We need a 1U fibre patch panel enclosure for the installers who build out regional fibre networks. An 8 mm cable comes in at the back, its fibres get spliced, and LC duplex ports face the front. Customers start with 12 fibres and grow to 48, so I want 24 duplex positions, six of them fitted, and the unused openings closed. The racks are full: someone has to reach every splice from the front, without tools, with equipment bolted in directly above and below. Opening it and closing it should each take under 20 N. Plan on 4,000 a year.

It goes in a 19-inch rack to IEC 60297: M6 holes 465.1 mm apart across and 31.75 mm apart in height, front 482.6 mm wide, and 450 mm between the posts. Everything we supply has to stay within 350 mm behind the rack face, and one person lifts it in, so 4.5 kg at most. No fibre may bend tighter than 30 mm radius. People will lean on it: 25 N of hands and tools on the front edge when it's open, an 80 N pull open or shut, and a 40 N yank on a patch cord. A tug on the incoming cable mustn't reach the glass. It lives in dry equipment rooms, and all metal that can be touched has to be bonded to earth under 0.1 ohm.

I'd like it to cost us no more than €70 with the first 12 fibres fitted. We're a general metalwork firm with laser, punching, presses, folding, welding, machining and coating, and we have regular suppliers for mouldings, castings, extrusions, turned parts, springs and catalogue hardware.

**Design reasoning**

## Reaching splices in a full rack

A fixed box with a lift-off lid is the cheapest enclosure, but the unit above covers the lid, so the box would have to leave the rack for every splice. The splices have to come forward instead, which means a drawer in a fixed case.

The drawer must bring the whole splice cassette in front of the case. That takes 200 mm of travel from a drawer that ends 245 mm behind the rack face. On plain folded runners only 17 mm of it would remain over the case's floor. The 25 N on the front edge would then lift the rear end with 25 × 225 / 17 ≈ 330 N, on coated faces that rub. Three-rail ball slides, 27 × 200 mm, keep about 99 mm of overlap at each stage. Over a 90 mm row of balls the same load gives 25 × 230 / 90 ≈ 64 N, shared by two slides. They cost more than runners, and I accept that.

## Twenty-four ports in one row

LC duplex adapters come with a flange of 22 × 9.3 mm and two screws 18 mm apart. Lying down, 24 of them need 528 mm, which no 19-inch front has. Standing up at a pitch of 14.2 mm they take 341 mm and leave room for a latch at each end. The cutouts are 9.6 × 13.4 mm, with 4.6 mm of steel between them.

A 40 N yank on one port of an adapter puts 40 × 12.1 / 18 ≈ 27 N on the nearer screw. I expect ST2.2 tapping screws in 1.2 mm sheet to carry that, and they let one adapter be changed alone.

## Bends of 30 mm set the depth

The pigtail boots end 37 mm behind the rack face. A 30 mm bend brings the fibres to about 68 mm, where they run along the cassette's front. The cassette is 124 mm deep and ends at 198 mm. The drawer's rear wall stands at 245 mm.

Forty-eight splices side by side at 4.1 mm would take 197 mm of depth, so the cassette has 24 places and a second one stacks on it. Two cassettes, washer and thumb nut make 27.8 mm, and the studs stand 28.8 mm above the floor. The pigtails go round the cassette one way and the cable's tube the other, so they meet head on at the splices. The tightest bend in the route is about 30.5 mm.

The cable enters at the right, outside this loop. A gland and a rubber-lined clamp on the floor grip its jacket, and the strength member has its own stud, so a tug ends there.

## Two fingers to open, one push to shut

Thumbscrews need no tool either, but a drawer pushed shut and not screwed is loose. I use a sprung slide latch at each end. Two fingers push the latches 4 mm toward the middle and pull the drawer with the same grip.

The spring has 0.45 mm stainless wire, 4 mm mean diameter and 5.5 coils: 70,000 × 0.45⁴ / (8 × 4³ × 5.5) ≈ 1.02 N/mm. From a free length of 11 mm it pushes with 2.0 N at rest and 6.1 N fully drawn in. With 0.5 mm wire it would be 9.3 N, too much for two latches under 20 N once friction is added.

Each bolt passes through a window in the ear, and its flat front face holds the drawer. Its rear face is a ramp at 25° to the travel, so the drawer latches when pushed. The bolt gives way by 2 mm, where the spring has 4.1 N. At a friction of 0.3 both latches need 2 × 4.1 × tan(25° + 17°) ≈ 7.4 N, plus friction in their guides.

## Thin steel, coated while open

The case is 1.0 mm DC01 steel, and the drawer and front plate are 1.2 mm. With 1.5 mm throughout, the panel would weigh about 4.9 kg. Aluminium would be lighter still, but the mass limit doesn't call for it and the cost aim speaks against it.

A welded case would be a closed tube that powder reaches badly. I make a cover and a base, each an open U coated by itself. Dimples 3.6 mm deep in the cover's sides reach in to the base. Six M4 screws clamp cover, base and slides together, with their heads sunk in the dimples. There is no welding.

The ears are 2 mm. They hold 3.7 kg with its centre about 125 mm back, which is 2.3 N·m each and twists the ear's flange. The stress is 3 × 2,300 / (43.6 × 2²) ≈ 40 MPa. At 1.2 mm it would be 110 MPa, above the roughly 80 MPa at which this steel yields in shear.

The drawer alone is of a stronger steel, HC340LA, which yields at 340 MPa. An 80 N pull at one latch puts about 231 MPa on the narrow necks beside its front lugs, where DC01 would bend at 140.

## Tools for 4,000 a year

Cover, base, drawer and front plate are turret-punched and folded; 4,000 a year doesn't pay for press tools of that size. This asks for one bend radius per sheet, reliefs at corners and tabs, and holes clear of the bends. Ear and latch are symmetrical about the middle height, so one piece serves both sides. At 8,000 a year that justifies a progressive die for the ear and a mould for the latch.

The latches are acetal, which slides dry. Blanks (72,000 a year), cassette and lid are ABS; dust plugs (48,000) are LDPE. Openings under the cassette's tabs and over the lid's hooks spare both moulds any side slides.

Bought: ball slides, adapters, pigtails, splice protectors, M20 gland, hole plugs, cable clamp, fibre clips, ties, earth lead and fasteners. The cassette's thumb nuts are turned to order, because the usual M4 ones are too wide to let the lid past.

## One path to earth

Ball slides are no dependable conductor. A 2.5 mm² lead, 350 mm long, joins the drawer's rear wall to the case and follows the drawer out. Earth points and screw seats are masked from the powder.

## Order of assembly

1. Set the cover on the base and join them by the case's earth screw, which also takes one end of the earth lead.
2. Fit springs, latches, blanks, adapters and dust plugs to the front plate.
3. Fit slides, the lead's other end, cassette, clips, clamp, gland and hole plugs to the drawer.
4. Screw on the front plate, plug in and lay the pigtails, and snap on the lid.
5. Slide the case over from the rear, screw it to the slides, then add the ears.

## Check against the brief

- **Rack fit:** met. Front 482.6 × 43.6 mm, slots at 465.1 × 31.75 mm. The widest point between the posts is the earth screw, 218.8 mm from the centre; the limit is 225.
- **Depth, 350 mm:** met by the case, which ends at 247.5 mm, and the gland, at 272. The earth lead's loop is laid to about 312, but nothing holds it there: folded straight back, the lead would reach 248 + √(175² − 59²) ≈ 410. It needs a guide that keeps it within 350, which isn't in the model yet; how far the loose lead reaches as the drawer shuts is then to be tested.
- **Mass, 4.5 kg:** met, 3.7 kg.
- **24 positions, 48 fibres:** met, but beyond 24 splices a second cassette is an extra.
- **Unused openings closed:** met, by 18 blanks, 12 dust plugs and three hole plugs.
- **Splices reached from the front, without tools:** met with one cassette, to be tested with two: the lower one's splices are reached only after undoing two nuts and lifting the upper one off. Self-locking nuts would need a spanner there, so these are knurled thumb nuts, 7 mm high and no wider than their 9 mm washers to let the lid past. Whether they stay tight on the plastic is to be tested. The incoming cable travels with the drawer and needs 200 mm of slack behind the panel. The open cassette and lid stand 12.7 mm clear of the cover's edge. The lid's rear edge is still 0.8 mm behind the rack face, so the lid is lifted a little and then drawn forward. Taking the drawer off its slides does need a screwdriver.
- **Bend radius, 30 mm:** to be tested. The planned route of the first 12 fibres keeps to 30.5 mm, which leaves little for laying by hand. The routes to the other twelve splice places aren't drawn yet. From the same rear track those fibres would turn at less than 29 mm, so they must turn in from the cassette's front, and they need the same test.
- **Opening under 20 N:** to be tested, for friction. With the latches pushed to their stops, the springs ask for 6.1 N a latch, 12.2 N for both. The fingers push about 6 mm in front of the spring and tilt the latch, which adds some 2 × 0.3 × 6.1 × 6 / 20 ≈ 1.1 N each, 14.4 N in all. Springs of 0.5 mm wire would bring this to 22 N.
- **Shutting under 20 N:** to be tested. I expect about 10 N with guide friction; the ramps would lock at a friction near 0.6.
- **25 N on the open drawer:** to be tested, for sag above all. The load is small beside the slides' 20 kg rating, but slides this small aren't meant for a hard sideways shove.
- **80 N pull:** to be tested. The thinnest place is the 5.6 × 1.2 mm neck behind each upper front-plate screw. With the pull shared by both latches, about 24 N at 5.7 mm gives some 100 MPa there. A pull at one latch alone can double that: 48 × 5.7 / (5.6 × 1.2² / 6) ≈ 204 MPa, and some 27 more from the straight pull and its 2.6 mm offset in height. That is 231 MPa in all, against the 340 at which the drawer's HC340LA yields; DC01, with 140, would bend. The slides' stops and the latches' barbs, which carry a pull on the grips, need the same test.
- **40 N on a cord:** 27 N at the worse screw; thread pull-out is to be tested.
- **Tug on the cable:** to be tested. The clamp fits 8 mm cable only; other sizes need another clamp on the same stud.
- **Bonding under 0.1 ohm:** to be tested. The slides' middle rails can be touched when the drawer is open, and only the balls and stops connect them. They still have to be given an earth contact of their own.
- **€70:** not costed; suppliers' prices and our shop times have to be added up before release. Steel, turret work, no welding and shared left and right pieces serve it; the ball slides, the drawer's stronger steel and the turned thumb nuts don't.

I hold back the release until the earth lead's guide, the middle rails' earth contact and the other twelve fibre routes are drawn and the cost is added up. I also hold it back for the drawer, whose folds, tapped collars, tie bridges and clinch studs must still be tried in HC340LA.

design.py (build123d, millimetres) builds the pieces and their assembly, and ends with product, the parts list, where each made piece names the folder of its shop programs. Its other words: bodies: what moves as one, the first standing still; joins: how the copies of a body hold; joints: a tree, each at 0 in the pose drawn; flexible: thin and springy; stops: copies that meet at the end of a range; springs: their two ends; cables: drawn only; order: each copy with the way it comes from, and how far; show: about six seconds of the product at work; stands: false if it is held, hung or bolted down; mounted: what a wall, door or bench holds; in_place: wound, tied or threaded where it sits; carries: the load of its use; yearly: how many are made in a year; spec: the ratings, loads, sizes and flows of such a product; tools: tool points with their payload. Part 1 of 2:

FILE: design.py
"""1U sliding fibre patch panel: 24 positions, six LC duplex adapters, a splice cassette in the drawer."""
import math

from build123d import *


# Sheet pieces are drawn about the panel's middle height, with y from the ears' front face.
T, CASE_T = 1.2, 1  # steel sheet of drawer and front plate, and of the case; bent at an inside radius of one thickness
COAT = 0.2  # room for the powder coat between two faces
M3, M4, M5 = 3, 4, 5
M3_CLEAR, M4_CLEAR, COLLAR_H = 3.4, 4.5, 1.1  # a tapped collar is as high as its hole's metal gives
SINK_D, SINK_HOLE, SUNK = 6.7, 4.3, 0.2  # coined for ISO 7046 M3, whose head lies so far under the face

# Ears: 19-inch rack, IEC 60297, 1U
RACK_W, RACK_H, RACK_HOLES, RACK_RISE = 482.6, 43.6, 465.1, 31.75
MID = RACK_H / 2
EAR_T, EAR_LEG, EAR_R, EAR_END_R = 2, 30, 3.5, 2
SLOT_L, SLOT_W = 11, 7
EAR_SCREWS = [(y, z) for y in (11, 24) for z in (12.5, -12.5)]
KEEPER_Y, KEEPER_L, KEEPER_H, KEEPER_R = 15.8, 6.6, 13, 1  # window that takes the latch's bolt

# Case: cover and base are coated apart, and joined by the screws of the slides
CASE_W, CASE_TOP, CASE_REAR, SIDE_LOW = 420, 21.2, 247.5, -18.8
COVER_Y, CHEEK_Y, CHEEK_TOP = 13.5, 4.2, 18  # front edge of the top; the sides run on behind the front plate
TAB_X, TAB_W, TAB_DROP = 191.5, 21, 6  # tabs that the drawer shuts against, folded down from the top's front edge
RELIEF_W, RELIEF_L = 1.5, 3.2
NOTCH_Y, NOTCH_H = 20.5, 13  # lets the latch's bolt through the cover's side
DIMPLE_D, DIMPLE_H = 11, 3.6  # in the cover's sides: they carry base and slides, and sink the screws' heads
BASE_W, BASE_Y, BASE_LOW, BASE_TOP = CASE_W - 2 * (CASE_T + DIMPLE_H), 28, -21.6, 7
EARTH_Y, EARTH_X = 236, 100  # earth screws in the case's right side and in the drawer's rear wall

# Ball slides of three rails, full extension
TRAVEL, SLIDE_L, SLIDE_T, RAIL_T = 200, 200, 10, 1
RAIL_H, BALL_D, BALL_X = (27, 21, 15), 2.6, -6.7  # outer, middle and inner rail
SLIDE_X = BASE_W / 2 - CASE_T
CASE_SCREWS, DRAWER_SCREWS = (44, 126, 208), (44, 188)  # y of the tapped holes in the outer and the inner rail
DIMPLES = [(s, y) for s in (-1, 1) for y in CASE_SCREWS] + [(1, EARTH_Y)]  # side, y

# Front plate
PLATE_W, PLATE_H, PLATE_Y, PLATE_LIP = 418, 42, 2.5, 10.5
PORTS, FITTED, PORT_PITCH = 24, 6, 14.2
PORT_X = [(k - (PORTS - 1) / 2) * PORT_PITCH for k in range(PORTS)]
CUT_W, CUT_H, FLANGE_HOLES, PILOT_D = 9.6, 13.4, 18, 1.7  # SC simplex footprint, for ST2.2 tapping screws
SCREW_X, SCREW_Z = 199.5, 14
FOOT_X, FOOT_Y, FOOT_END = (-173, 173), 19.5, BASE_Y - 0.5  # clinch studs in the lower lip, behind the upper one
WINDOW_X, WINDOW_L, WINDOW_H = 201, 22, 14.4  # the latch's window: outer end, length, height
PEG_L, PEG_W = 4.4, 2.6  # tongue in that window, which carries the spring

# Drawer
DRAWER_W, DRAWER_Y, DRAWER_REAR = 2 * (SLIDE_X - SLIDE_T), 7, 245
DRAWER_LOW, DRAWER_TOP = T - PLATE_H / 2, CASE_TOP - TAB_DROP - 1
FLOOR = DRAWER_LOW + T
CORNER = 3 * T  # the walls end so far from the rear corners
LUG_X, LUG_LOW, LUG_TOP = 205, 8.6, 18.4  # lugs for the front plate; the latches pass below them
CABLE_X, SPARE_X, ENTRY_Z, ENTRY_D = 174, (143, -143, -174), -2, 20.2  # M20 cable entries, outside the fibres' ring
BRIDGE_Y, BRIDGE_L, BRIDGE_W, BRIDGE_H = 150, 20, 5, 3  # for cable ties
CLAMP_Y = 165
GATE_D = 7  # clears the cassette's gate mark
ANCHOR = (CABLE_X + 6, 135)  # stud for the cable's strength member

# Latch: x from its window's outer end, y from the back of its face
LATCH_IN, LATCH_OUT, LATCH_H, LATCH_T = 23.5, 4.5, 20, 3
GRIP_X, GRIP_W, GRIP_H, GRIP_OUT = -4.5, 7, 16, 5
STROKE = 4
SHOE_L, SHOE_H, SHOE_WALL, POST_T, POST_L = WINDOW_L - STROKE, WINDOW_H - 0.4, 1.2, 1.8, 10.7
HOLLOW_Y, HOLLOW_L = -1.6, WINDOW_L + 0.3
BOLT_Y, BOLT_T, BOLT_L, BOLT_H, BOLT_TIP, BOLT_RAMP = 10.8, 6.2, 11, 10, 0.8, 25  # the ramp's angle is to the drawer's travel
SPRING_D, SPRING_WIRE, SPRING_COILS, SPRING_L, SPRING_FREE = 4.45, 0.45, 5.5, 9, 11
SHOE_DEEP, SHOE_ROOT, TONGUE_W, SNAP_SLOT, BARB = 9, 7.5, 6, 1, 0.8  # the snap tongues stand next to the post, so that the ramp doesn't cock the latch
SEAT_Y, SEAT_RAMP, SEAT_TIP = 3.2, 2.5, 7.5  # the spring's seat, and the ramp that leads the spring onto it
DRAFT = 0.7

# Blank, adapter and plugs: LC duplex, IEC 61754-20
BLANK_W, BLANK_H, BLANK_T, BLANK_BEVEL, BLANK_WALL = 11.5, 23, 2.4, 1.7, 1.05
BOX_W, BOX_H, BOX_DEEP, BOX_ROOT = CUT_W - 2 * COAT, CUT_H - 2 * COAT, 14, 11.5  # behind the blank's face
ADAPTER_W, ADAPTER_H, FLANGE_H, FLANGE_T = 9.3, 12.8, 22, 3.2
LC_PORT, LC_FRAME, LC_PITCH, LC_X, LC_FERRULE, LC_STUB = 4.69, 4.47, 6.25, -1.2, 1.25, 2.9
LC_MOUTH, LC_CATCH, LC_FLOOR, LC_PLUG_L = 12.5, 9.9, 1.1, 36  # from the plane where the ferrules meet
DUST_D, DUST_L, DUST_TIP = 5.8, 17, 1.6
DUST_RING = LC_STUB - 0.2  # a ring in the dust plug's bore grips the stub

# Splice cassette
TRAY_Y, TRAY_L, TRAY_W, TRAY_H, WALL = 136, 190, 124, 10, 1.6
TRAY_STUD_X, TRAY_LUG, BOSS_D = 103, 12, 9  # the studs are long enough for a second cassette, which stands on the bosses of the first
SPLICES, SPLICE_PITCH, SPLICE_D, SPLICE_L, SPLICE_Z = 24, 4.1, 2.5, 45, 6.6  # for protectors of 2.4 to 2.6
COMB_X, JAW_L, JAW_T, JAW_TOP, SADDLE_X = (7, 15), 6, 1.1, 9, 20.5
JAW_GAP, BEAD_GAP, BEAD_LOW, BEAD_Z = SPLICE_D - 0.15, SPLICE_D - 0.45, 7, 7.5
JAWS = [(s * COMB_X[k % 2], (k - (SPLICES - 1) / 2) * SPLICE_PITCH) for k in range(SPLICES) for s in (1, -1)]  # staggered: no jaw serves two splices
GUIDE_X, GUIDE_R, GUIDE_ARC = 38, 45, 70
HOLD_L, HOLD_W, HOLD_T = 12, 6, 1.4  # tabs that keep the fibres down
HOLDS = [Location((x, s * (TRAY_W / 2 - WALL)), 90 - 90 * s) for s in (1, -1) for x in (-60, 0, 60)] + [Location((s * (TRAY_L / 2 - WALL), 0), -90 * s) for s in (1, -1)]
TIE_X, TIE_W, TIE_IN, TIE_LOW, TIE_TOP = 86, 4, 6, 2.6, 8.8  # at each corner a cable tie passes round the wall
CATCH_Y, CATCH_L, CATCH_Z, CATCH_OUT = 30, 6, 3, 1  # ledges and hooks meet at 45 degrees, so that the lid pulls off
CATCHES = [Location((s * TRAY_L / 2, y), -90 * s) for s in (1, -1) for y in (CATCH_Y, -CATCH_Y)]
HOOK_IN, HOOK_PLAY, LID_GAP, SKIRT, LEG_L, LEG_LOW, LIP = 0.5, 0.15, 1.2, 2.5, 12, 1, 8
LID_L, LID_W = TRAY_L + 2 * (LID_GAP + WALL), TRAY_W + 2 * (LID_GAP + WALL)

# The fibres' ring round the cassette, at a radius of 30 or more
RUN_Y, TRACK_Y, RING_X, RING_R = 69, TRAY_Y + 58, 130, 34  # in front of the cassette, along its rear wall, beside it, and its corners
BEND_X, CHORD = RING_X - RING_R, RING_R * math.sin(math.radians(45))
CLIP_X, CLIP_Y = BEND_X + CHORD, (RUN_Y + RING_R - CHORD, TRACK_Y - RING_R + CHORD)

STUDS = [(-TRAY_STUD_X, TRAY_Y), (TRAY_STUD_X, TRAY_Y), ANCHOR]
UP = (Align.CENTER, Align.CENTER, Align.MIN)
BACK, FROM_LEFT = (Align.CENTER, Align.MIN), (Align.MIN, Align.CENTER)


def front(y):
    """The upright plane at y, with x to the right and z up; its normal points to the front."""
    return Plane.XZ.offset(-y)


def bent(*corners, t=T):
    """Section of bent sheet from the corners of its outer face, anticlockwise."""
    with BuildSketch() as section:
        with BuildLine():
            FilletPolyline(*corners, radius=2 * t)
            offset(amount=t, side=Side.LEFT)
        make_face()
    return section.sketch


def tapped_collars(part, places, t=T, thread=M3):
    """Extruded collars, each standing on the sheet's face at its place."""
    with BuildPart() as sheet:
        add(part)
        with Locations(*places):
            Cylinder((thread + t) / 2, COLLAR_H, align=UP)
            Cylinder(thread / 2, 2 * t + 1, mode=Mode.SUBTRACT)
    return sheet.part


def inward(side, x, y, z=0):
    """A place on the left (-1) or right (1) side, whose z points to the middle."""
    return Location((side * x, y, z), (0, -90 * side, 0))


def make_cover():
    x, top, low = CASE_W / 2, CASE_TOP, SIDE_LOW
    with BuildPart() as cover:
        with BuildSketch(front(CASE_REAR)):
            add(bent((x, low), (x, top), (-x, top), (-x, low), t=CASE_T))
        extrude(amount=CASE_REAR - COVER_Y)
        with BuildSketch(Plane.YZ.offset(x - CASE_T)):  # cheek behind the front plate
            with Locations((CHEEK_Y, low)):
                Rectangle(COVER_Y - CHEEK_Y, CHEEK_TOP - low, align=Align.MIN)
        cheek = extrude(amount=CASE_T)
        mirror(cheek, Plane.YZ)
        Box(CASE_W, 2 * NOTCH_Y, NOTCH_H, mode=Mode.SUBTRACT)
        with Locations((-TAB_X, COVER_Y, top), (TAB_X, COVER_Y, top)):
            Box(TAB_W + 2 * RELIEF_W, 2 * RELIEF_L, 2 * CASE_T, mode=Mode.SUBTRACT)
        with BuildSketch(Plane.YZ.offset(-TAB_X), Plane.YZ.offset(TAB_X)):
            add(bent((COVER_Y + RELIEF_L, top), (COVER_Y, top), (COVER_Y, top - TAB_DROP), t=CASE_T))
        extrude(amount=TAB_W / 2, both=True)
        with Locations(*[inward(s, x - CASE_T, y) for s, y in DIMPLES]):
            Cone(DIMPLE_D / 2 + DIMPLE_H, DIMPLE_D / 2, DIMPLE_H, align=UP)
        with Locations(*[inward(s, x, y) for s, y in DIMPLES]):
            Cone(DIMPLE_D / 2 + DIMPLE_H, DIMPLE_D / 2, DIMPLE_H, align=UP, mode=Mode.SUBTRACT)
            Cylinder(M4_CLEAR / 2, 2 * DIMPLE_H, align=UP, mode=Mode.SUBTRACT)
    return tapped_collars(cover.part, [inward(s, x - CASE_T, y, z) for s in (1, -1) for y, z in EAR_SCREWS], CASE_T)


def make_base():
    x = BASE_W / 2
    with BuildPart() as base:
        with BuildSketch(front(CASE_REAR)):
            add(bent((-x, BASE_TOP), (-x, BASE_LOW), (x, BASE_LOW), (x, BASE_TOP), t=CASE_T))
        extrude(amount=CASE_REAR - BASE_Y)
        with Locations(*[inward(s, x, y) for s, y in DIMPLES]):
            Hole(M4_CLEAR / 2, CASE_T)
    return base.part


def make_ear():
    """The right ear, with x from the case's side; turned over, it is the left one."""
    reach = (RACK_W - CASE_W) / 2
    with BuildPart() as ear:
        with BuildSketch():
            add(bent((0, EAR_LEG), (0, 0), (reach, 0), t=EAR_T))
        extrude(amount=RACK_H / 2, both=True)
        fillet(ear.edges().filter_by(Axis.Y).group_by(Axis.X)[-1], EAR_R)
        fillet(ear.edges().filter_by(Axis.X).group_by(Axis.Y)[-1], EAR_END_R)
        with BuildSketch(front(EAR_T)):
            with Locations(((RACK_HOLES - CASE_W) / 2, 0)), GridLocations(0, RACK_RISE, 1, 2):
                SlotOverall(SLOT_L, SLOT_W)
        extrude(amount=EAR_T, mode=Mode.SUBTRACT)
        with BuildSketch(Plane.YZ):
            with Locations((KEEPER_Y, 0)):
                RectangleRounded(KEEPER_L, KEEPER_H, KEEPER_R)
        extrude(amount=EAR_T, mode=Mode.SUBTRACT)
        with Locations(Plane.YZ.offset(EAR_T)), Locations(*EAR_SCREWS):
            CounterSinkHole(SINK_HOLE / 2, SINK_D / 2, EAR_T, 90)
    return ear.part


def make_front_plate():
    z = PLATE_H / 2
    with BuildPart() as plate:
        with BuildSketch(Plane.YZ):
            add(bent((PLATE_Y + PLATE_LIP, z), (PLATE_Y, z), (PLATE_Y, -z), (FOOT_END, -z)))
        extrude(amount=PLATE_W / 2, both=True)
        with BuildSketch(front(PLATE_Y + T)):
            with Locations((WINDOW_X - WINDOW_L / 2, 0)):
                Rectangle(WINDOW_L, WINDOW_H)
            with Locations((WINDOW_X - WINDOW_L + PEG_L / 2, 0)):
                Rectangle(PEG_L, PEG_W, mode=Mode.SUBTRACT)
            with Locations((SCREW_X, SCREW_Z)):
                Circle(M3_CLEAR / 2)
            mirror(about=Plane.YZ)
            with GridLocations(PORT_PITCH, 0, PORTS, 1):
                Rectangle(CUT_W, CUT_H)
            with GridLocations(PORT_PITCH, FLANGE_HOLES, PORTS, 2):
                Circle(PILOT_D / 2)
        extrude(amount=T, mode=Mode.SUBTRACT)
        with Locations(*[(x, FOOT_Y, -z) for x in FOOT_X]):
            Hole(M4 / 2, T)
    return plate.part


def make_drawer():
    x, lug_y = DRAWER_W / 2, PLATE_Y + T
    with BuildPart() as drawer:
        with BuildSketch(front(DRAWER_REAR - CORNER)):  # floor and sides
            add(bent((-x, DRAWER_TOP), (-x, DRAWER_LOW), (x, DRAWER_LOW), (x, DRAWER_TOP)))
        extrude(amount=DRAWER_REAR - CORNER - DRAWER_Y)
        with BuildSketch(Plane.YZ):  # rear wall
            add(bent((DRAWER_REAR - CORNER, DRAWER_LOW), (DRAWER_REAR, DRAWER_LOW), (DRAWER_REAR, DRAWER_TOP)))
        extrude(amount=x - CORNER, both=True)
        with BuildSketch(front(DRAWER_REAR)):
            with Locations(*[(u, ENTRY_Z) for u in (CABLE_X, *SPARE_X)]):
                Circle(ENTRY_D / 2)
            with Locations((EARTH_X, 0)):
                Circle(M4_CLEAR / 2)
        extrude(amount=T, mode=Mode.SUBTRACT)
        with BuildSketch(Plane.XY.offset(LUG_LOW)):  # lugs, folded outward; their rear edges meet the cover's tabs
            add(bent((x - T, COVER_Y), (x - T, lug_y), (LUG_X, lug_y)))
            mirror(about=Plane.YZ)
        extrude(amount=LUG_TOP - LUG_LOW)
        Box(DRAWER_W, 2 * NOTCH_Y, 2 * LUG_LOW, mode=Mode.SUBTRACT)
        with Locations(*[inward(s, x, y) for s in (1, -1) for y in DRAWER_SCREWS]):
            Hole(M4_CLEAR / 2, T)
        with BuildSketch(Plane.XY.offset(DRAWER_LOW)):
            with Locations(*STUDS):
                Circle(M4 / 2)
            with Locations(CLAMP_STUD):
                Circle(M5 / 2)
            with Locations((0, TRAY_Y)):
                Circle(GATE_D / 2)
            with Locations(*[(u, DRAWER_Y) for u in FOOT_X]):
                SlotCenterToCenter(2 * (FOOT_Y - DRAWER_Y), M4_CLEAR, rotation=90)
            with Locations(*[(u, BRIDGE_Y) for u in SPARE_X]):
                Rectangle(BRIDGE_W, BRIDGE_L)
        extrude(amount=T, mode=Mode.SUBTRACT)
        with BuildSketch(*[Plane.YZ.shift_origin((0, BRIDGE_Y, DRAWER_LOW)).offset(u) for u in SPARE_X]):
            strap = [(-BRIDGE_L / 2, 0), (BRIDGE_H - BRIDGE_L / 2, BRIDGE_H), (BRIDGE_L / 2 - BRIDGE_H, BRIDGE_H), (BRIDGE_L / 2, 0)]
            Polygon(*strap, *[(y, z + T) for y, z in strap[::-1]], align=None)
        extrude(amount=BRIDGE_W / 2, both=True)
    return tapped_collars(drawer.part, [Location((s * SCREW_X, lug_y + T, SCREW_Z), (-90, 0, 0)) for s in (1, -1)])


def snap_tongues(part, x, wide, high, root):
    """Frees a barbed tongue in the upper and the lower wall of a box that passes through the front plate."""
    catch = T + 2 * COAT
    with BuildPart() as box:
        add(part)
        with BuildSketch():
            with Locations((x, 0)):
                Rectangle(wide + 2 * SNAP_SLOT, root, align=BACK)
            with Locations((x, catch)):
                Rectangle(wide, root, align=BACK, mode=Mode.SUBTRACT)
        extrude(amount=high / 2, both=True, mode=Mode.SUBTRACT)
        with BuildSketch(Plane.YZ.offset(x)):
            Polygon((catch, high / 2), (catch + 4, high / 2), (catch + 0.5, high / 2 + BARB), (catch, high / 2 + BARB), align=None)
            mirror(about=Plane.XZ)
        extrude(amount=wide / 2, both=True)
    return box.part


def make_latch():
    """The right latch; turned over, it is the left one."""
    deep, ramp, seat = BOLT_Y + BOLT_T, (BOLT_T - BOLT_TIP) * math.tan(math.radians(BOLT_RAMP)), SPRING_L - WINDOW_L
    with BuildPart() as latch:
        with BuildSketch(front(0)):  # face
            with Locations(((LATCH_OUT - LATCH_IN) / 2, 0)):
                RectangleRounded(LATCH_IN + LATCH_OUT, LATCH_H, 1)
        extrude(amount=LATCH_T, taper=2)
        with BuildSketch(front(-LATCH_T)):  # finger grip
            with Locations((GRIP_X, 0)):
                RectangleRounded(GRIP_W, GRIP_H, 1.2)
        extrude(amount=GRIP_OUT, taper=2)
        fillet(latch.edges().filter_by_position(Axis.Y, -LATCH_T - GRIP_OUT - 0.01, -LATCH_T + 0.01).filter_by(Plane.XZ), 0.6)
        with BuildSketch():  # shoe that slides in the window, and the bolt's post
            Polygon((0, 0), (0, deep), (4 - POST_L, deep), (-POST_L, deep - 4), (-POST_L, SHOE_DEEP), (-SHOE_L, SHOE_DEEP), (-SHOE_L, 0), align=None)
        extrude(amount=SHOE_H / 2, both=True)
        with BuildSketch():  # bolt, with a ramp that lets the drawer slam shut
            Polygon((0, BOLT_Y), (BOLT_L, BOLT_Y), (BOLT_L, BOLT_Y + BOLT_TIP), (BOLT_L - ramp, deep), (0, deep), align=None)
        extrude(amount=BOLT_H / 2, both=True)
        with BuildSketch(Plane.XY.offset(BOLT_H / 2)):  # the bolt is cored out to a web
            with Locations((4, BOLT_Y + BOLT_T / 2)):
                RectangleRounded(7, BOLT_T - 3, 1)
        pocket = extrude(amount=1 - BOLT_H / 2, taper=1, mode=Mode.SUBTRACT)
        mirror(pocket, Plane.XY, mode=Mode.SUBTRACT)
        add(latch_hollow(deep), mode=Mode.SUBTRACT)
        with BuildSketch(front(HOLLOW_Y)):  # the grip is cored out
            with Locations((GRIP_X, 0)):
                Rectangle(GRIP_W - 3.4, GRIP_H - 5.4)
        extrude(amount=GRIP_OUT - 0.2, taper=2, mode=Mode.SUBTRACT)
        add(snap_tongues(latch.part, -POST_T - SNAP_SLOT - TONGUE_W / 2, TONGUE_W, SHOE_H, SHOE_ROOT), mode=Mode.REPLACE)
        with BuildSketch(front(HOLLOW_Y)):  # the spring's seat
            with Locations((seat, 0)):
                Rectangle(1.4, SPRING_D + 2, align=FROM_LEFT)
                Rectangle(SEAT_RAMP + 1, 1.6, align=FROM_LEFT)
        extrude(amount=HOLLOW_Y - SEAT_Y, taper=0.5)
        for y, start, long, wide in ((SEAT_Y, 0.1, SEAT_RAMP + 0.8, 1.4), (SEAT_TIP, SEAT_RAMP, 0.8, 1.2)):  # and its ramp
            with BuildSketch(front(y)):
                with Locations((seat + start, 0)):
                    Rectangle(long, wide, align=FROM_LEFT)
        loft()
    return latch.part


def latch_hollow(deep):
    """The inside of the latch's shoe, where the spring lies."""
    with BuildPart() as hollow:
        with BuildSketch(front(HOLLOW_Y)):
            with Locations((-(HOLLOW_L + POST_T) / 2, 0)):
                Rectangle(HOLLOW_L - POST_T, SHOE_H - 2 * SHOE_WALL - 0.2)
        extrude(amount=HOLLOW_Y - deep, taper=-DRAFT)
    return hollow.part


def make_spring():
    with BuildPart() as spring:
        Cylinder(SPRING_D / 2, SPRING_L, align=UP)
        Hole(SPRING_D / 2 - SPRING_WIRE)
    return spring.part


def blank_hollow():
    with BuildPart() as hollow:
        with BuildSketch(front(BOX_DEEP)):
            Rectangle(BOX_W - 2 * BLANK_WALL, BOX_H - 2 * BLANK_WALL)
        extrude(amount=BOX_DEEP, taper=DRAFT)
    return hollow.part


def make_blank():
    with BuildPart() as blank:
        with BuildSketch(front(0)):
            Rectangle(BLANK_W, BLANK_H)
        extrude(amount=BLANK_T)
        chamfer(blank.faces().sort_by(Axis.Y)[0].edges(), BLANK_BEVEL)
        with BuildSketch(front(BOX_DEEP)):
            Rectangle(BOX_W, BOX_H)
        extrude(amount=BOX_DEEP)
        add(blank_hollow(), mode=Mode.SUBTRACT)
    return snap_tongues(blank.part, 0, 4.6, BOX_H, BOX_ROOT)

def make_dust_plug():
    """Along z from the plane where the ferrules meet. It grips the adapter's stub, and its head shuts the port."""
    shank, bore, head = LC_PORT / 2 - 0.02, LC_STUB / 2, DUST_D / 2
    with BuildPart() as plug:
        with BuildSketch(Plane.XZ) as half:
            Polygon((bore, DUST_TIP), (shank - 0.1, DUST_TIP), (shank, LC_MOUTH), (head, LC_MOUTH), (head - 0.1, DUST_L), (1.2, DUST_L),
                    (1.1, 10), (0, 10), (0, 8.5), (bore - 0.1, 8.5), (bore, 4.2), (bore, 3.4), (DUST_RING / 2, 3), (DUST_RING / 2, 2.4), (bore, 2), align=None)
            fillet(half.vertices().group_by(Axis.Y)[-1], 0.5)
        revolve(axis=Axis.Z)
    return plug.part

def hold_window():
    """The opening under a fibre tab, through which the mould forms its underside."""
    with BuildPart() as window:
        with BuildSketch(Plane.XY.offset(TRAY_H - HOLD_T)):
            with Locations((0, -HOLD_W / 2)):
                Rectangle(HOLD_L + 0.4, HOLD_W + 0.4)
        extrude(amount=HOLD_T - TRAY_H, taper=-1)
    return window.part


def tie_windows():
    """The openings in the floor and under the wall, for cable ties."""
    with BuildPart() as windows:
        with BuildSketch(Plane.XY.offset(TIE_LOW)):
            with GridLocations(2 * TIE_X, TRAY_W - TIE_IN, 2, 2):
                Rectangle(TIE_W, TIE_IN + 3)
        extrude(amount=-TIE_LOW, taper=-1)
    return windows.part


def jaw_window():
    """The room between two jaws, up to their beads, which the mould forms through the floor."""
    with BuildPart() as window:
        for z, gap in ((0, JAW_GAP + 2 * SPLICE_Z * math.tan(math.radians(DRAFT))), (BEAD_LOW, JAW_GAP - 0.01), (BEAD_Z, BEAD_GAP)):
            with BuildSketch(Plane.XY.offset(z)):
                Rectangle(JAW_L + 0.4 - 2 * z * math.tan(math.radians(DRAFT)), gap)
        loft(ruled=True)
    return window.part


def make_cassette():
    """Splice cassette with 24 places; the fibres enter at its open corners."""
    with BuildPart() as tray:
        with BuildSketch():
            RectangleRounded(TRAY_L, TRAY_W, 4)
            SlotCenterToCenter(2 * TRAY_STUD_X, TRAY_LUG)
            with GridLocations(2 * TRAY_STUD_X, 0, 2, 1):
                Circle(M4 / 2 + 0.3, mode=Mode.SUBTRACT)
        extrude(amount=WALL)
        with BuildSketch(Plane.XY.offset(WALL)):  # walls, bosses, and the guides that keep the bend radius
            with GridLocations(0, TRAY_W - WALL, 1, 2):
                Rectangle(TRAY_L - 8, WALL)
            with GridLocations(TRAY_L - WALL, 0, 2, 1):
                Rectangle(WALL, TRAY_W - 24)
            with GridLocations(2 * TRAY_STUD_X, 0, 2, 1):
                Circle(BOSS_D / 2)
                Circle(M4 / 2 + 0.3, mode=Mode.SUBTRACT)
            with PolarLocations(GUIDE_X, 2):
                SlotArc(CenterArc((0, 0), GUIDE_R, -GUIDE_ARC / 2, GUIDE_ARC, mode=Mode.PRIVATE), WALL)
        extrude(amount=TRAY_H - WALL, taper=1)
        with BuildSketch(Plane.XY.offset(WALL)):  # two pairs of springy jaws squeeze each splice
            with Locations(*JAWS):
                Rectangle(JAW_L, JAW_GAP + 2 * JAW_T + 0.1)
        extrude(amount=JAW_TOP - WALL, taper=DRAFT)
        with Locations(*JAWS):
            add(jaw_window(), mode=Mode.SUBTRACT)
        with BuildSketch(Plane.XY.offset(BEAD_Z)):  # their mouths
            with Locations(*JAWS):
                Rectangle(JAW_L, BEAD_GAP)
        extrude(amount=JAW_TOP - BEAD_Z, taper=-12, mode=Mode.SUBTRACT)
        with BuildSketch(Plane.XY.offset(WALL)):  # saddles under the splices
            with GridLocations(2 * SADDLE_X, 0, 2, 1):
                Rectangle(1.2, SPLICES * SPLICE_PITCH)
        extrude(amount=SPLICE_Z - SPLICE_D / 2 - WALL, taper=1)
        with BuildSketch(Plane.XY.offset(TRAY_H - HOLD_T)):
            with Locations(*HOLDS), Locations((0, (WALL - HOLD_W) / 2 - 0.25)):
                Rectangle(HOLD_L, HOLD_W + WALL - 0.5)
        extrude(amount=HOLD_T)
        with Locations(*HOLDS):
            add(hold_window(), mode=Mode.SUBTRACT)
        add(tie_windows(), mode=Mode.SUBTRACT)
        with Locations((0, 0, TIE_TOP)), GridLocations(2 * TIE_X, TRAY_W, 2, 2):  # the ties lie below the lid
            Box(TIE_W, 4 * WALL, TRAY_H, align=UP, mode=Mode.SUBTRACT)
        with BuildSketch(*[Plane(place * Plane.YZ.location) for place in CATCHES]):  # ledges for the lid's hooks
            crest = CATCH_Z + CATCH_OUT
            Polygon((-0.5, CATCH_Z - 0.5), (CATCH_OUT, crest), (CATCH_OUT, crest + 0.5), (-0.5, crest + 3.5), align=None)
        extrude(amount=CATCH_L / 2, both=True)
    return tray.part


def lid_window():
    """The opening over a hook of the lid, through which the mould forms its slope."""
    with BuildPart() as window:
        with BuildSketch(Plane.XY.offset(CATCH_Z - 1)):
            Rectangle(CATCH_L + 0.4, LID_GAP + 0.1, align=BACK)
        extrude(amount=TRAY_H + WALL + 1 - CATCH_Z, taper=-1)
        split(bisect_by=Plane((0, 0, CATCH_Z - HOOK_PLAY), z_dir=(0, -1, 1)))
    return window.part


def make_lid():
    """Drawn where it sits on the cassette. Lifting a finger lip swings the hook under it outward."""
    rim, tip = TRAY_H - SKIRT, CATCH_OUT - HOOK_IN
    with BuildPart() as lid:
        with BuildSketch(Plane.XY.offset(rim)):
            RectangleRounded(LID_L, LID_W, 5)
        extrude(amount=SKIRT + WALL, taper=1)
        fillet(lid.faces().sort_by(Axis.Z)[-1].edges(), 1)
        with BuildSketch(Plane.XY.offset(rim)):  # finger lips
            with GridLocations(0, 2 * CATCH_Y, 1, 2):
                RectangleRounded(LID_L + 2 * LIP, LEG_L + 2, 3)
        extrude(amount=WALL, taper=1)
        with BuildSketch(Plane.XY.offset(rim)):
            RectangleRounded(LID_L - 2 * WALL, LID_W - 2 * WALL, 5 - WALL)
        extrude(amount=SKIRT, taper=1, mode=Mode.SUBTRACT)
        fillet(lid.edges().filter_by_position(Axis.Z, TRAY_H - 0.01, TRAY_H + 0.01), 0.4)
        with BuildSketch(Plane.XY.offset(rim)):  # legs
            with GridLocations(LID_L - WALL, 2 * CATCH_Y, 2, 2):
                Rectangle(WALL, LEG_L)
        extrude(amount=LEG_LOW - rim, taper=1)
        with BuildSketch(*[Plane(place * Plane.YZ.location) for place in CATCHES]):  # hooks
            Polygon((LID_GAP + 0.2, LEG_LOW), (LID_GAP + 0.2, CATCH_Z + 2), (tip, CATCH_Z + 2), (tip, CATCH_Z), align=None)
        extrude(amount=CATCH_L / 2, both=True)
        with Locations(*CATCHES):
            add(lid_window(), mode=Mode.SUBTRACT)
    return lid.part


# Bought parts

def channel(high, web, lip):
    """Section of a rail, with x from the slide's back."""
    z = math.copysign(high / 2, web - lip)
    return bent((lip, -z), (web, -z), (web, z), (lip, z), t=RAIL_T)


def fixed_rail(high, web, lip, row, screws, tab):
    """Outer or inner rail, with its ball tracks, its tapped holes, and the tab at one end that shuts the middle rail in."""
    s = 1 if web > lip else -1
    with BuildPart() as rail:
        with BuildSketch(front(SLIDE_L)):
            add(channel(high, web, lip))
            with Locations((BALL_X, 0)), GridLocations(0, row, 1, 2):
                Circle(BALL_D / 2 + 0.05, mode=Mode.SUBTRACT)
        extrude(amount=SLIDE_L)
        with Locations((web - s * 3.2, tab)):
            Box(6.4, RAIL_T, 8)
    return tapped_collars(rail.part, [inward(s, s * web - RAIL_T, y - BASE_Y) for y in screws], RAIL_T, M4)


def rail_stops(part, x, y, deep):
    """Two lugs on a rail's web, beside the screws' way."""
    with BuildPart() as rail:
        add(part)
        with Locations((x, y, 4.2), (x, y, -4.2)):
            Box(deep, RAIL_T, 2, align=FROM_LEFT + (Align.CENTER,))
    return rail.part


def make_slide():
    """Outer, middle and inner rail of the right slide; turned over, they are the left one. 
    Half way out, the inner rail's lugs take the middle rail along, until its rear lugs meet the outer rail's."""
    outer, middle, inner = RAIL_H
    rows, lip, rear = ((outer + middle) / 2 - RAIL_T, (middle + inner) / 2 - RAIL_T), RAIL_T - SLIDE_T, SLIDE_L - 3
    half = rear - TRAVEL / 2 - RAIL_T
    with BuildPart() as carrier:
        with BuildSketch(front(SLIDE_L - RAIL_T)):
            add(channel(middle, -3.4, lip))
        extrude(amount=SLIDE_L - 2 * RAIL_T)
        for row, end in zip(rows, (SLIDE_L, SLIDE_L / 2)):
            with BuildSketch(front(end - 5)):
                with Locations((BALL_X, 0)), GridLocations(0, row, 1, 2):
                    Circle(BALL_D / 2)
            extrude(amount=SLIDE_L / 2 - 10)
    return (rail_stops(fixed_rail(outer, 0, lip, rows[0], CASE_SCREWS, SLIDE_L - RAIL_T / 2), -3, half, 3),
            rail_stops(rail_stops(carrier.part, -7, half, 3), -4, rear, 2.5),
            rail_stops(fixed_rail(inner, -SLIDE_T, -5, rows[1], DRAWER_SCREWS, RAIL_T / 2), -SLIDE_T, rear, 5))


def make_adapter():
    """LC duplex adapter in the SC simplex footprint, about the plane where the ferrules meet."""
    with BuildPart() as adapter:
        with BuildSketch(front(0)):
            RectangleRounded(ADAPTER_W, FLANGE_H, 1.5)
            with GridLocations(0, FLANGE_HOLES, 1, 2):
                Circle(1.15, mode=Mode.SUBTRACT)
        extrude(amount=FLANGE_T / 2, both=True)
        Box(ADAPTER_W, 2 * LC_MOUTH, ADAPTER_H)
        with BuildPart(mode=Mode.PRIVATE) as port:
            with BuildSketch(front(-LC_FLOOR)):
                Rectangle(LC_PORT, LC_PORT)
                Rectangle(5, 2.4, align=(Align.MIN, Align.CENTER))  # keyway for the plug's lever
                Rectangle(3.6, 4.4, align=(Align.MIN, Align.CENTER))
            extrude(amount=LC_MOUTH - LC_FLOOR)
            with BuildSketch(front(-LC_FLOOR)):  # room for the lever's ears behind the catch
                Rectangle(5, 4.4, align=(Align.MIN, Align.CENTER))
            extrude(amount=LC_CATCH - LC_FLOOR)
            Cylinder(LC_STUB / 2, 8, rotation=(90, 0, 0), mode=Mode.SUBTRACT)  # stub round the split sleeve
            Cylinder(LC_FERRULE / 2, 9, rotation=(90, 0, 0))
            mirror(about=Plane.XZ)
        with Locations((LC_X, 0, LC_PITCH / 2), (LC_X, 0, -LC_PITCH / 2)):
            add(port.part, mode=Mode.SUBTRACT)
    return adapter.part


def make_pigtail_plug():
    """LC plug, along y from its ferrule's end."""
    with BuildPart() as plug:
        with BuildSketch(front(22)):
            RectangleRounded(LC_FRAME, LC_FRAME, 0.4)
        extrude(amount=22 - (LC_CATCH - 8.6))
        Cylinder(3.1 / 2, 10, rotation=(90, 0, 0), mode=Mode.SUBTRACT)
        Cylinder(LC_FERRULE / 2 - 0.005, 6, rotation=(-90, 0, 0), align=UP)
        with Locations(Location((0, 22, 0), (-90, 0, 0))):
            Cone(1.9, 0.8, LC_PLUG_L - 22, align=UP)  # boot
        with BuildSketch():  # lever
            Polygon((2, 2.5), (2.9, 2.5), (5, 17), (4.2, 17), (2, 4.5), align=None)
        extrude(amount=1.1, both=True)
        with Locations((3.75, LC_CATCH - 0.8)):
            Box(0.9, 1.5, 4.3)  # its ears
    return plug.part


def make_protector():
    with BuildPart() as sleeve:
        Cylinder(SPLICE_D / 2, SPLICE_L, rotation=(0, 90, 0))
    return sleeve.part


def make_fibre_clip():
    """Self-adhesive saddle; the fibres run along x."""
    with BuildPart() as clip:
        Box(16, 16, 1.5, align=UP)
        with BuildSketch(Plane.YZ):
            RectangleRounded(13, 14, 3, align=BACK)
            with Locations((0, 1.5)):
                RectangleRounded(10, 11, 1.5, align=BACK, mode=Mode.SUBTRACT)
            with Locations((0, 13)):
                Rectangle(0.8, 4, rotation=40, mode=Mode.SUBTRACT)
        extrude(amount=2, both=True)
    return clip.part


def make_tie():
    """Cable tie, closed round the cassette's wall and the fibres beside it."""
    y = TRAY_W / 2
    with BuildPart() as tie:
        with BuildSketch(Plane.YZ):
            room = Polygon((y, TIE_LOW), (y, TIE_TOP), (y - WALL, TIE_TOP), (y - TIE_IN, 6), (y - TIE_IN, TIE_LOW), align=None)
            offset(amount=1)
            add(room, mode=Mode.SUBTRACT)
        extrude(amount=2.5 / 2, both=True)
        with Locations((0, y - TIE_IN - 2, TIE_LOW)):
            Box(4.7, 3.6, 5, align=UP)  # head
    return tie.part


LUG_W, LUG_T, LUG_REACH, BARREL_D, BARREL_L = 8, 1.6, 14, 4.2, 7  # ring terminal
FLANGE_NUT_H = 4.6
THUMB_D, THUMB_H = 9, 7  # the cassette's thumb nuts: the lid passes close by, and above a second cassette 8 mm of stud is left


def make_ring_terminal():
    """The wire leaves along x."""
    with BuildPart() as lug:
        with BuildSketch():
            Circle(LUG_W / 2)
            Rectangle(LUG_REACH - BARREL_L + 1, BARREL_D, align=FROM_LEFT)
            Circle(4.3 / 2, mode=Mode.SUBTRACT)
        extrude(amount=LUG_T)
        with BuildSketch(Plane.YZ.offset(LUG_REACH)):
            with Locations((0, BARREL_D / 2 + 0.1)):
                Circle(BARREL_D / 2 - 0.05)
                Circle(1.3, mode=Mode.SUBTRACT)
        extrude(amount=-BARREL_L)
    return lug.part


def make_flange_nut():
    """M4; the teeth under its flange, which bite through the coat, are left out."""
    with BuildPart() as nut:
        add(make_nut(M4, 7, FLANGE_NUT_H))
        add(make_ring(10, M4, 0.8))
    return nut.part


def make_screw(d, length, head, high):
    """Cross-recessed screw: a pan head so high, or a countersunk one if high is 0."""
    r, rim = d / 2, head / 2
    with BuildPart() as screw:
        with BuildSketch(Plane.XZ) as half:
            top = [(r, 0), (rim, 0), (rim, high)] if high else [(r, -0.55 * d), (rim, rim - r - 0.55 * d), (rim, 0)]
            Polygon((0, -length), (0.76 * r, -length), (r, 0.12 * d - length), *top, (0, high), align=None)
            if high:
                fillet(half.vertices().sort_by_distance((rim, high))[0], 0.55 * high)
        revolve(axis=Axis.Z)
        with BuildSketch(Plane.XZ, Plane.YZ):
            Polygon((-0.5 * d, high), (0, high - 0.55 * d), (0.5 * d, high), align=None)
        extrude(amount=0.1 * d, both=True, mode=Mode.SUBTRACT)
    return screw.part


def make_ring(outside, bore, high):
    """Washer, thumb nut without its knurl or, without a bore, clinch stud."""
    with BuildPart() as ring:
        Cylinder(outside / 2, high, align=UP)
        if bore:
            Hole(bore / 2)
    return ring.part


def make_nut(d, flats, high):
    with BuildPart() as nut:
        with BuildSketch():
            RegularPolygon(flats / 2, 6, major_radius=False)
            Circle(d / 2, mode=Mode.SUBTRACT)
        extrude(amount=high)
    return nut.part


# Cable gland, hole plugs and cable clamp at the rear
GLAND_D = 20  # entry thread, major diameter
GLAND_TL = 9  # length of the entry thread, from the hexagon
GLAND_RING = 1  # sealing ring under the hexagon, squeezed
GLAND_S = 25  # spanner size of body and dome nut
GLAND_H = 27  # height above the panel, tightened
GLAND_HEX = 6.5  # top of the body's hexagon above the panel
GLAND_NECK = 21.2  # neck inside the dome nut
GLAND_SEAL = 17.2  # outside of the seal
GLAND_CMAX = 13  # thickest cable
GLAND_NS = 26  # spanner size of the locknut
GLAND_NT = 6  # thickness of the locknut
GLAND_PANEL = 2  # panel between sealing ring and locknut, as drawn


def gland_helper(s, z, h):
    with BuildPart() as hexagon:
        with Locations((0, 0, z)):
            Cylinder(0.578 * s, h, align=(Align.CENTER, Align.CENTER, Align.MIN))
        chamfer(hexagon.faces().sort_by(Axis.Z)[-1].edges(), 0.05 * s)
        with BuildSketch(Plane.XY.offset(z)):
            RegularPolygon(s / 2, 6, major_radius=False)
        extrude(amount=h, mode=Mode.INTERSECT)
    return hexagon.part


def make_gland_body():
    r, top, end = GLAND_D / 2, 0.66 * GLAND_H, GLAND_RING - GLAND_TL
    with BuildPart() as body:
        add(gland_helper(GLAND_S, GLAND_RING, GLAND_HEX - GLAND_RING))
        with BuildSketch(Plane.XZ):  # entry thread below, neck for the dome nut above
            Polygon((0, end), (r - 0.7, end), (r, end + 0.7), (r, GLAND_RING + 0.5), (GLAND_NECK / 2, GLAND_RING + 0.5), (GLAND_NECK / 2, top), (0, top), align=None)
        revolve(axis=Axis.Z)
        with BuildSketch(Plane.XZ):  # cable bore, and the pocket of the seal
            Polygon((0, -GLAND_TL - 1), (GLAND_CMAX / 2 + 0.4, -GLAND_TL - 1), (GLAND_CMAX / 2 + 0.4, GLAND_HEX), (GLAND_SEAL / 2, GLAND_HEX), (GLAND_SEAL / 2, top + 1), (0, top + 1), align=None)
        revolve(axis=Axis.Z, mode=Mode.SUBTRACT)
    return body.part


def make_gland_seal():
    with BuildPart() as seal:
        with BuildSketch(Plane.XZ):
            Polygon((GLAND_CMAX / 2, GLAND_HEX), (GLAND_SEAL / 2 - 0.05, GLAND_HEX), (GLAND_SEAL / 2 - 0.05, 0.7 * GLAND_H), (GLAND_CMAX / 2 + 0.6, 0.93 * GLAND_H), (GLAND_CMAX / 2, 0.93 * GLAND_H), align=None)
        revolve(axis=Axis.Z)
        with BuildSketch():  # the sealing ring under the hexagon
            Circle(GLAND_S / 2)
            Circle(GLAND_D / 2 + 0.1, mode=Mode.SUBTRACT)
        extrude(amount=GLAND_RING)
    return seal.part


def make_gland_dome_nut():
    low, mouth = GLAND_HEX + 1, GLAND_CMAX / 2 + 0.7
    with BuildPart() as nut:
        add(gland_helper(GLAND_S, low, 0.64 * GLAND_H - low))
        with BuildSketch(Plane.XZ):  # the rounded dome
            with BuildLine():
                Polyline((0, low), (0.48 * GLAND_S, low), (0.48 * GLAND_S, 0.7 * GLAND_H))
                RadiusArc((0.48 * GLAND_S, 0.7 * GLAND_H), (mouth + 0.5, GLAND_H), -0.42 * GLAND_S)
                Polyline((mouth + 0.5, GLAND_H), (0, GLAND_H), (0, low))
            make_face()
        revolve(axis=Axis.Z)
        with BuildSketch(Plane.XZ):  # thread, then the cone that squeezes the seal
            Polygon((0, low - 1), (GLAND_NECK / 2 + 0.05, low - 1), (GLAND_NECK / 2 + 0.05, 0.67 * GLAND_H), (GLAND_SEAL / 2, 0.7 * GLAND_H + 0.1), (mouth, 0.93 * GLAND_H), (mouth, GLAND_H + 1), (0, GLAND_H + 1), align=None)
        revolve(axis=Axis.Z, mode=Mode.SUBTRACT)
    return nut.part


def make_gland_locknut():
    with BuildPart() as nut:
        add(gland_helper(GLAND_NS, GLAND_PANEL, GLAND_NT), rotation=(180, 0, 0))
        Cylinder(GLAND_D / 2 + 0.05, 4 * GLAND_H, mode=Mode.SUBTRACT)
    return nut.part

HOLE_PLUG_HOLE = 20  # hole in the panel
HOLE_PLUG_HEAD = 24  # head diameter
HOLE_PLUG_TALL = 1.5  # head height above the panel
HOLE_PLUG_CROWN = 0.3  # how much of that is domed
HOLE_PLUG_DEEP = 8.7  # depth behind the panel's front
HOLE_PLUG_PANEL_MIN = 0.8  # thinnest panel
HOLE_PLUG_PANEL_MAX = 3.2  # thickest panel
HOLE_PLUG_WALL = 1.2  # finger thickness
HOLE_PLUG_FINGERS = 6  # fingers


def make_hole_plug_plug():
    ball = (HOLE_PLUG_HEAD ** 2 / 4 + HOLE_PLUG_CROWN ** 2) / (2 * HOLE_PLUG_CROWN)
    shank, barb = HOLE_PLUG_HOLE / 2 - 0.05, HOLE_PLUG_HOLE / 2 + 0.2 + HOLE_PLUG_HOLE * 0.01
    with BuildPart() as plug:
        with Locations((0, 0, HOLE_PLUG_TALL / 2)):
            Cylinder(HOLE_PLUG_HEAD / 2, HOLE_PLUG_TALL)
        with Locations((0, 0, HOLE_PLUG_TALL - ball)):
            Sphere(ball, mode=Mode.INTERSECT)  # the head's crown
        with Locations((0, 0, -HOLE_PLUG_DEEP / 2)):
            Cylinder(shank - 0.5, HOLE_PLUG_DEEP)
        with Locations((0, 0, -HOLE_PLUG_PANEL_MIN / 4)):
            Cylinder(shank, HOLE_PLUG_PANEL_MIN / 2)
        with Locations((0, 0, -(HOLE_PLUG_PANEL_MIN / 2 + HOLE_PLUG_PANEL_MAX + 0.6) / 2)):
            Cone(barb, shank, HOLE_PLUG_PANEL_MAX + 0.6 - HOLE_PLUG_PANEL_MIN / 2)  # long ramp: wedges behind thin and thick panels
        with Locations((0, 0, -(HOLE_PLUG_PANEL_MAX + 0.6 + HOLE_PLUG_DEEP) / 2)):
            Cone(shank - 0.5, barb, HOLE_PLUG_DEEP - HOLE_PLUG_PANEL_MAX - 0.6)
        with Locations((0, 0, -HOLE_PLUG_DEEP / 2)):
            Cylinder(shank - HOLE_PLUG_WALL, HOLE_PLUG_DEEP, mode=Mode.SUBTRACT)
        with Locations((0, 0, -HOLE_PLUG_DEEP / 2 - 0.4)):
            with PolarLocations(HOLE_PLUG_HOLE / 2, HOLE_PLUG_FINGERS):
                Box(HOLE_PLUG_HOLE * 0.5, 0.8 + HOLE_PLUG_HOLE * 0.06, HOLE_PLUG_DEEP - 0.8, mode=Mode.SUBTRACT)  # slots between the fingers
    return plug.part

P_CLIP_D = 8  # diameter of the cable, pipe or hose that it holds
P_CLIP_W = 12  # width of the steel band
P_CLIP_T = 0.8  # thickness of the band
P_CLIP_LINER = 1.5  # thickness of the rubber under the band
P_CLIP_BEND = 1.5  # inner radius of the upper leg's bend
P_CLIP_HOLE = 5.3  # screw hole
P_CLIP_HX = 12.5  # from the bundle's axis to the screw
P_CLIP_END = 18.5  # from the bundle's axis to the legs' end
P_CLIP_RUN = 4.7  # straight rubber on the lower leg
P_CLIP_ARC = 281  # how far the rubber goes round the loop
P_CLIP_WIDE = 14.4  # width over the rubber


def make_p_clip_band():
    r, b = P_CLIP_D / 2 + P_CLIP_LINER + P_CLIP_T / 2, P_CLIP_BEND + P_CLIP_T / 2  # to the middle of the band: the loop, the upper leg's bend
    zl, zu = r + P_CLIP_T / 2, 1.5 * P_CLIP_T + 0.2
    fall = math.asin((zl - zu - b) / (r + b))
    xb = (r + b) * math.cos(fall)
    deg = math.degrees(fall)
    with BuildPart() as band:
        with BuildLine(Plane.XZ) as path:
            Line((P_CLIP_END, P_CLIP_T / 2), (0, P_CLIP_T / 2))
            CenterArc((0, zl), r, -90, -270 - deg)
            CenterArc((xb, zu + b), b, 180 - deg, 90 + deg)
            Line((xb, zu), (P_CLIP_END, zu))
        with BuildSketch(Plane(origin=(P_CLIP_END, 0, P_CLIP_T / 2), x_dir=(0, 1, 0), z_dir=(-1, 0, 0))):
            Rectangle(P_CLIP_W, P_CLIP_T)
        sweep(path=path.line)
        with Locations((P_CLIP_HX, 0)):
            Cylinder(P_CLIP_HOLE / 2, 10, mode=Mode.SUBTRACT)
        fillet(band.edges().filter_by(Axis.Z).group_by(Axis.X)[-1], 0.4 * P_CLIP_W)  # the legs' rounded ends
    return band.part


def make_p_clip_liner():
    r = P_CLIP_D / 2 + P_CLIP_LINER  # the band's inside
    zl = r + P_CLIP_T
    with BuildPart() as liner:
        with BuildSketch(Plane.YZ) as channel:  # a channel that grips the band's edges
            with Locations((0, (P_CLIP_T + P_CLIP_LINER - 0.8) / 2)):
                Rectangle(P_CLIP_WIDE, P_CLIP_T + P_CLIP_LINER + 0.8)
            with Locations((0, P_CLIP_T / 2)):
                Rectangle(P_CLIP_W + 0.1, P_CLIP_T + 0.1, mode=Mode.SUBTRACT)
            with Locations((0, -0.5)):
                Rectangle(P_CLIP_W - 4, 1.2, mode=Mode.SUBTRACT)
        extrude(amount=P_CLIP_RUN)
        revolve(channel.sketch, axis=Axis((0, 0, zl), (0, 1, 0)), revolution_arc=P_CLIP_ARC)
        split(bisect_by=Plane.XY)  # the screw presses the lips flat on the face below
    return liner.part


# Places

def at(x, y, z, *turn):
    """A place, with z from the panel's middle height."""
    return Location((x, y, z + MID), turn or (0, 0, 0))


def copies(name, count, first=1):
    return [f"{name}-{k}" for k in range(first, first + count)]


def cable(d, finish, way):
    """From rows of body, point (z from the panel's middle height) and heading."""
    return {"d": d, "finish": finish, "through": [[body, [x, y, z + MID], list(heading)] for body, (x, y, z), heading in way]}


def in_drawer(d, finish, way):
    return cable(d, finish, [("drawer", point, heading) for point, heading in way])

def ring(s, out, z):
    """Round the cassette's right (1) or left (-1) end, through both clips, into its rear corner; out is the place in the bundle."""
    r, c = RING_R + out, CHORD * (1 + out / RING_R)
    near, far = RUN_Y + RING_R, TRACK_Y - RING_R
    return [((s * x, y, z), (s * u, v, 0)) for x, y, u, v in ((BEND_X, near - r, 1, 0), (BEND_X + c, near - c, 1, 1), (BEND_X + r, near, 0, 1),
                                                               (BEND_X + r, far, 0, 1), (BEND_X + c, far + c, -1, 1), (BEND_X, far + r, -1, 0))]


def to_splice(s, k, track, z):
    """Along the rear track, and by a half turn into the left (-1) or right (1) end of a protector."""
    end, turn = s * SPLICE_L / 2, (track - SPLICE_Y[k]) / 2
    return [((end, track, z), (s, 0, 0)), ((end + s * turn, track - turn, z + 1), (0, -1, 0)), ((end, SPLICE_Y[k], FLOOR + SPLICE_Z), (-s, 0, 0))]

def pigtail(k):
    """From its plug along the cassette's front, and anticlockwise into its splice."""
    x, z = LC_PORTS[k]
    out, low = 1.5 - k // 3, FLOOR + 3.5 + k % 3  # its place in the bundle
    run, boot = RUN_Y - out, OPTIC_Y + LC_PLUG_L
    way = [((x, boot, z), (0, 1, 0)), ((x + run - boot, run, z - 3), (1, 0, -0.15)), ((x + 110, run, low), (1, 0, 0))]
    return in_drawer(0.9, "yellow plastic", way + ring(1, out, low) + to_splice(-1, k, TRACK_Y + out, low))


def line_cable():
    """From the gland through the clamp. Its tube goes clockwise into the cassette, so that the fibres meet the pigtails head on."""
    clamped, low, run, end = FLOOR + P_CLIP_T + P_CLIP_LINER + P_CLIP_D / 2, FLOOR + 4, RUN_Y - 4, (10 - TIE_X, TRACK_Y)
    jacket = [((CABLE_X, y, z), FRONT) for y, z in ((DRAWER_REAR + GLAND_H, ENTRY_Z), (DRAWER_REAR, ENTRY_Z), (CLAMP_Y + P_CLIP_WIDE / 2, clamped), (CLAMP_Y - P_CLIP_WIDE, clamped))]
    tube = [jacket[-1], ((CABLE_X, run + CABLE_X - CLIP_X, low), FRONT), ((CLIP_X, run, FLOOR + 1.5), LEFT), ((0, run, FLOOR + 1.5), LEFT), *ring(-1, 0, low), ((*end, low), RIGHT)]
    return [in_drawer(P_CLIP_D, "black plastic", jacket), in_drawer(2.5, "white plastic", tube),
            *[in_drawer(0.25, "blue plastic", [tube[-1], *to_splice(1, k, TRACK_Y + 1, low - 1)]) for k in range(len(LC_PORTS))]]


def earth_lead():
    """2.5 mm2 and 350 long, from the drawer to the case; it loops behind the shut drawer and follows it out."""
    axis = BARREL_D / 2
    return cable(3.4, "green plastic", [("drawer", (EARTH_X - LUG_REACH, DRAWER_REAR + axis, 0), LEFT), ("drawer", (EARTH_X - 95, DRAWER_REAR + 32, -12), REAR),
                                        ("drawer", (EARTH_X, DRAWER_REAR + 65, -18), RIGHT), ("case", (SLIDE_X - axis, EARTH_Y + LUG_REACH, 0), FRONT)])


LEFT, RIGHT, FRONT, REAR, ABOVE, BELOW = [-1, 0, 0], [1, 0, 0], [0, -1, 0], [0, 1, 0], [0, 0, 1], [0, 0, -1]
OPTIC_Y = PLATE_Y - FLANGE_T / 2
LC_PORTS = [(x + LC_X, s * LC_PITCH / 2) for x in PORT_X[:FITTED] for s in (1, -1)]
SPLICE_Y = [TRAY_Y - (k + 0.5) * SPLICE_PITCH for k in range(len(LC_PORTS))]
SIDES = ((-1, 180), (1, 0))  # left and right, and how the piece is turned there
WASHERS = [(x, y, FLOOR + TRAY_H) for x, y in STUDS[:2]] + [(*ANCHOR, FLOOR)] + [(x, FOOT_Y, FLOOR) for x in FOOT_X]
CLAMP_STUD, CLAMP_LEGS = (CABLE_X - P_CLIP_HX, CLAMP_Y), 2 * P_CLIP_T + 0.2
SPRING_X, SPRING_Y = WINDOW_X - WINDOW_L, PLATE_Y + T / 2
EARTHS = [(at(EARTH_X, DRAWER_REAR, 0, -90, 0, 180), T), (at(SLIDE_X, EARTH_Y, 0, 0, -90, 90), 2 * CASE_T)]  # the terminal's seat, and the sheet under it

if __name__ == "__main__":
    ear, latch, spring, blank, dust_plug = make_ear(), make_latch(), make_spring(), make_blank(), make_dust_plug()
    adapter, plug, protector, clip, hole_plug = make_adapter(), make_pigtail_plug(), make_protector(), make_fibre_clip(), make_hole_plug_plug()
    (outer, middle, inner), tie, terminal, flange_nut = make_slide(), make_tie(), make_ring_terminal(), make_flange_nut()
    tapping, m3, m3_flat = make_screw(2.2, 6.5, 4.2, 1.8), make_screw(M3, 5, 5.6, 2.4), make_screw(M3, 5, 5.5, 0)
    m4, m4_long = make_screw(M4, 5, 8, 3.1), make_screw(M4, 16, 8, 3.1)
    stud, tray_stud, washer, nut, thumb_nut = make_ring(M4, 0, 10), make_ring(M4, 0, 30), make_ring(9, 4.3, 0.8), make_nut(M4, 7, 3.2), make_ring(THUMB_D, M4, THUMB_H)
    gland, clamp = at(CABLE_X, DRAWER_REAR, ENTRY_Z, -90, 0, 0), at(CABLE_X, CLAMP_Y, FLOOR, 0, 0, 180)
    assembly = Compound(children=[
        at(0, 0, 0) * make_cover(),  # Cover-1
        at(0, 0, 0) * make_base(),  # Base-1
        *[at(s * CASE_W / 2, 0, 0, 0, turn, 0) * ear for s, turn in SIDES],  # Ear
        *[at(s * (CASE_W / 2 + EAR_T - SUNK), y, z, 0, 90 * s, 0) * m3_flat for s in (-1, 1) for y, z in EAR_SCREWS],  # Ear screw
        *[at(s * SLIDE_X, BASE_Y, 0, 0, turn, 0) * outer for s, turn in SIDES],  # Outer rail
        *[at(s * SLIDE_X, BASE_Y, 0, 0, turn, 0) * middle for s, turn in SIDES],  # Middle rail
        *[at(s * SLIDE_X, BASE_Y, 0, 0, turn, 0) * inner for s, turn in SIDES],  # Inner rail
        *[at(s * (CASE_W / 2 - DIMPLE_H), y, 0, 0, 90 * s, 0) * m4 for s in (-1, 1) for y in CASE_SCREWS],  # Slide screw
        *[at(s * (DRAWER_W / 2 - T), y, 0, 0, -90 * s, 0) * m4 for s in (-1, 1) for y in DRAWER_SCREWS],  # Slide screw
        at(0, 0, 0) * make_drawer(),  # Drawer-1
        at(0, 0, 0) * make_front_plate(),  # Front plate-1
        *[at(s * SCREW_X, PLATE_Y, SCREW_Z, 90, 0, 0) * m3 for s in (-1, 1)],  # Plate screw
        *[at(s * WINDOW_X, PLATE_Y - COAT, 0, 0, turn, 0) * latch for s, turn in SIDES],  # Latch
        *[at(s * SPRING_X, SPRING_Y, 0, 0, 90 * s, 0) * spring for s in (-1, 1)],  # Latch spring
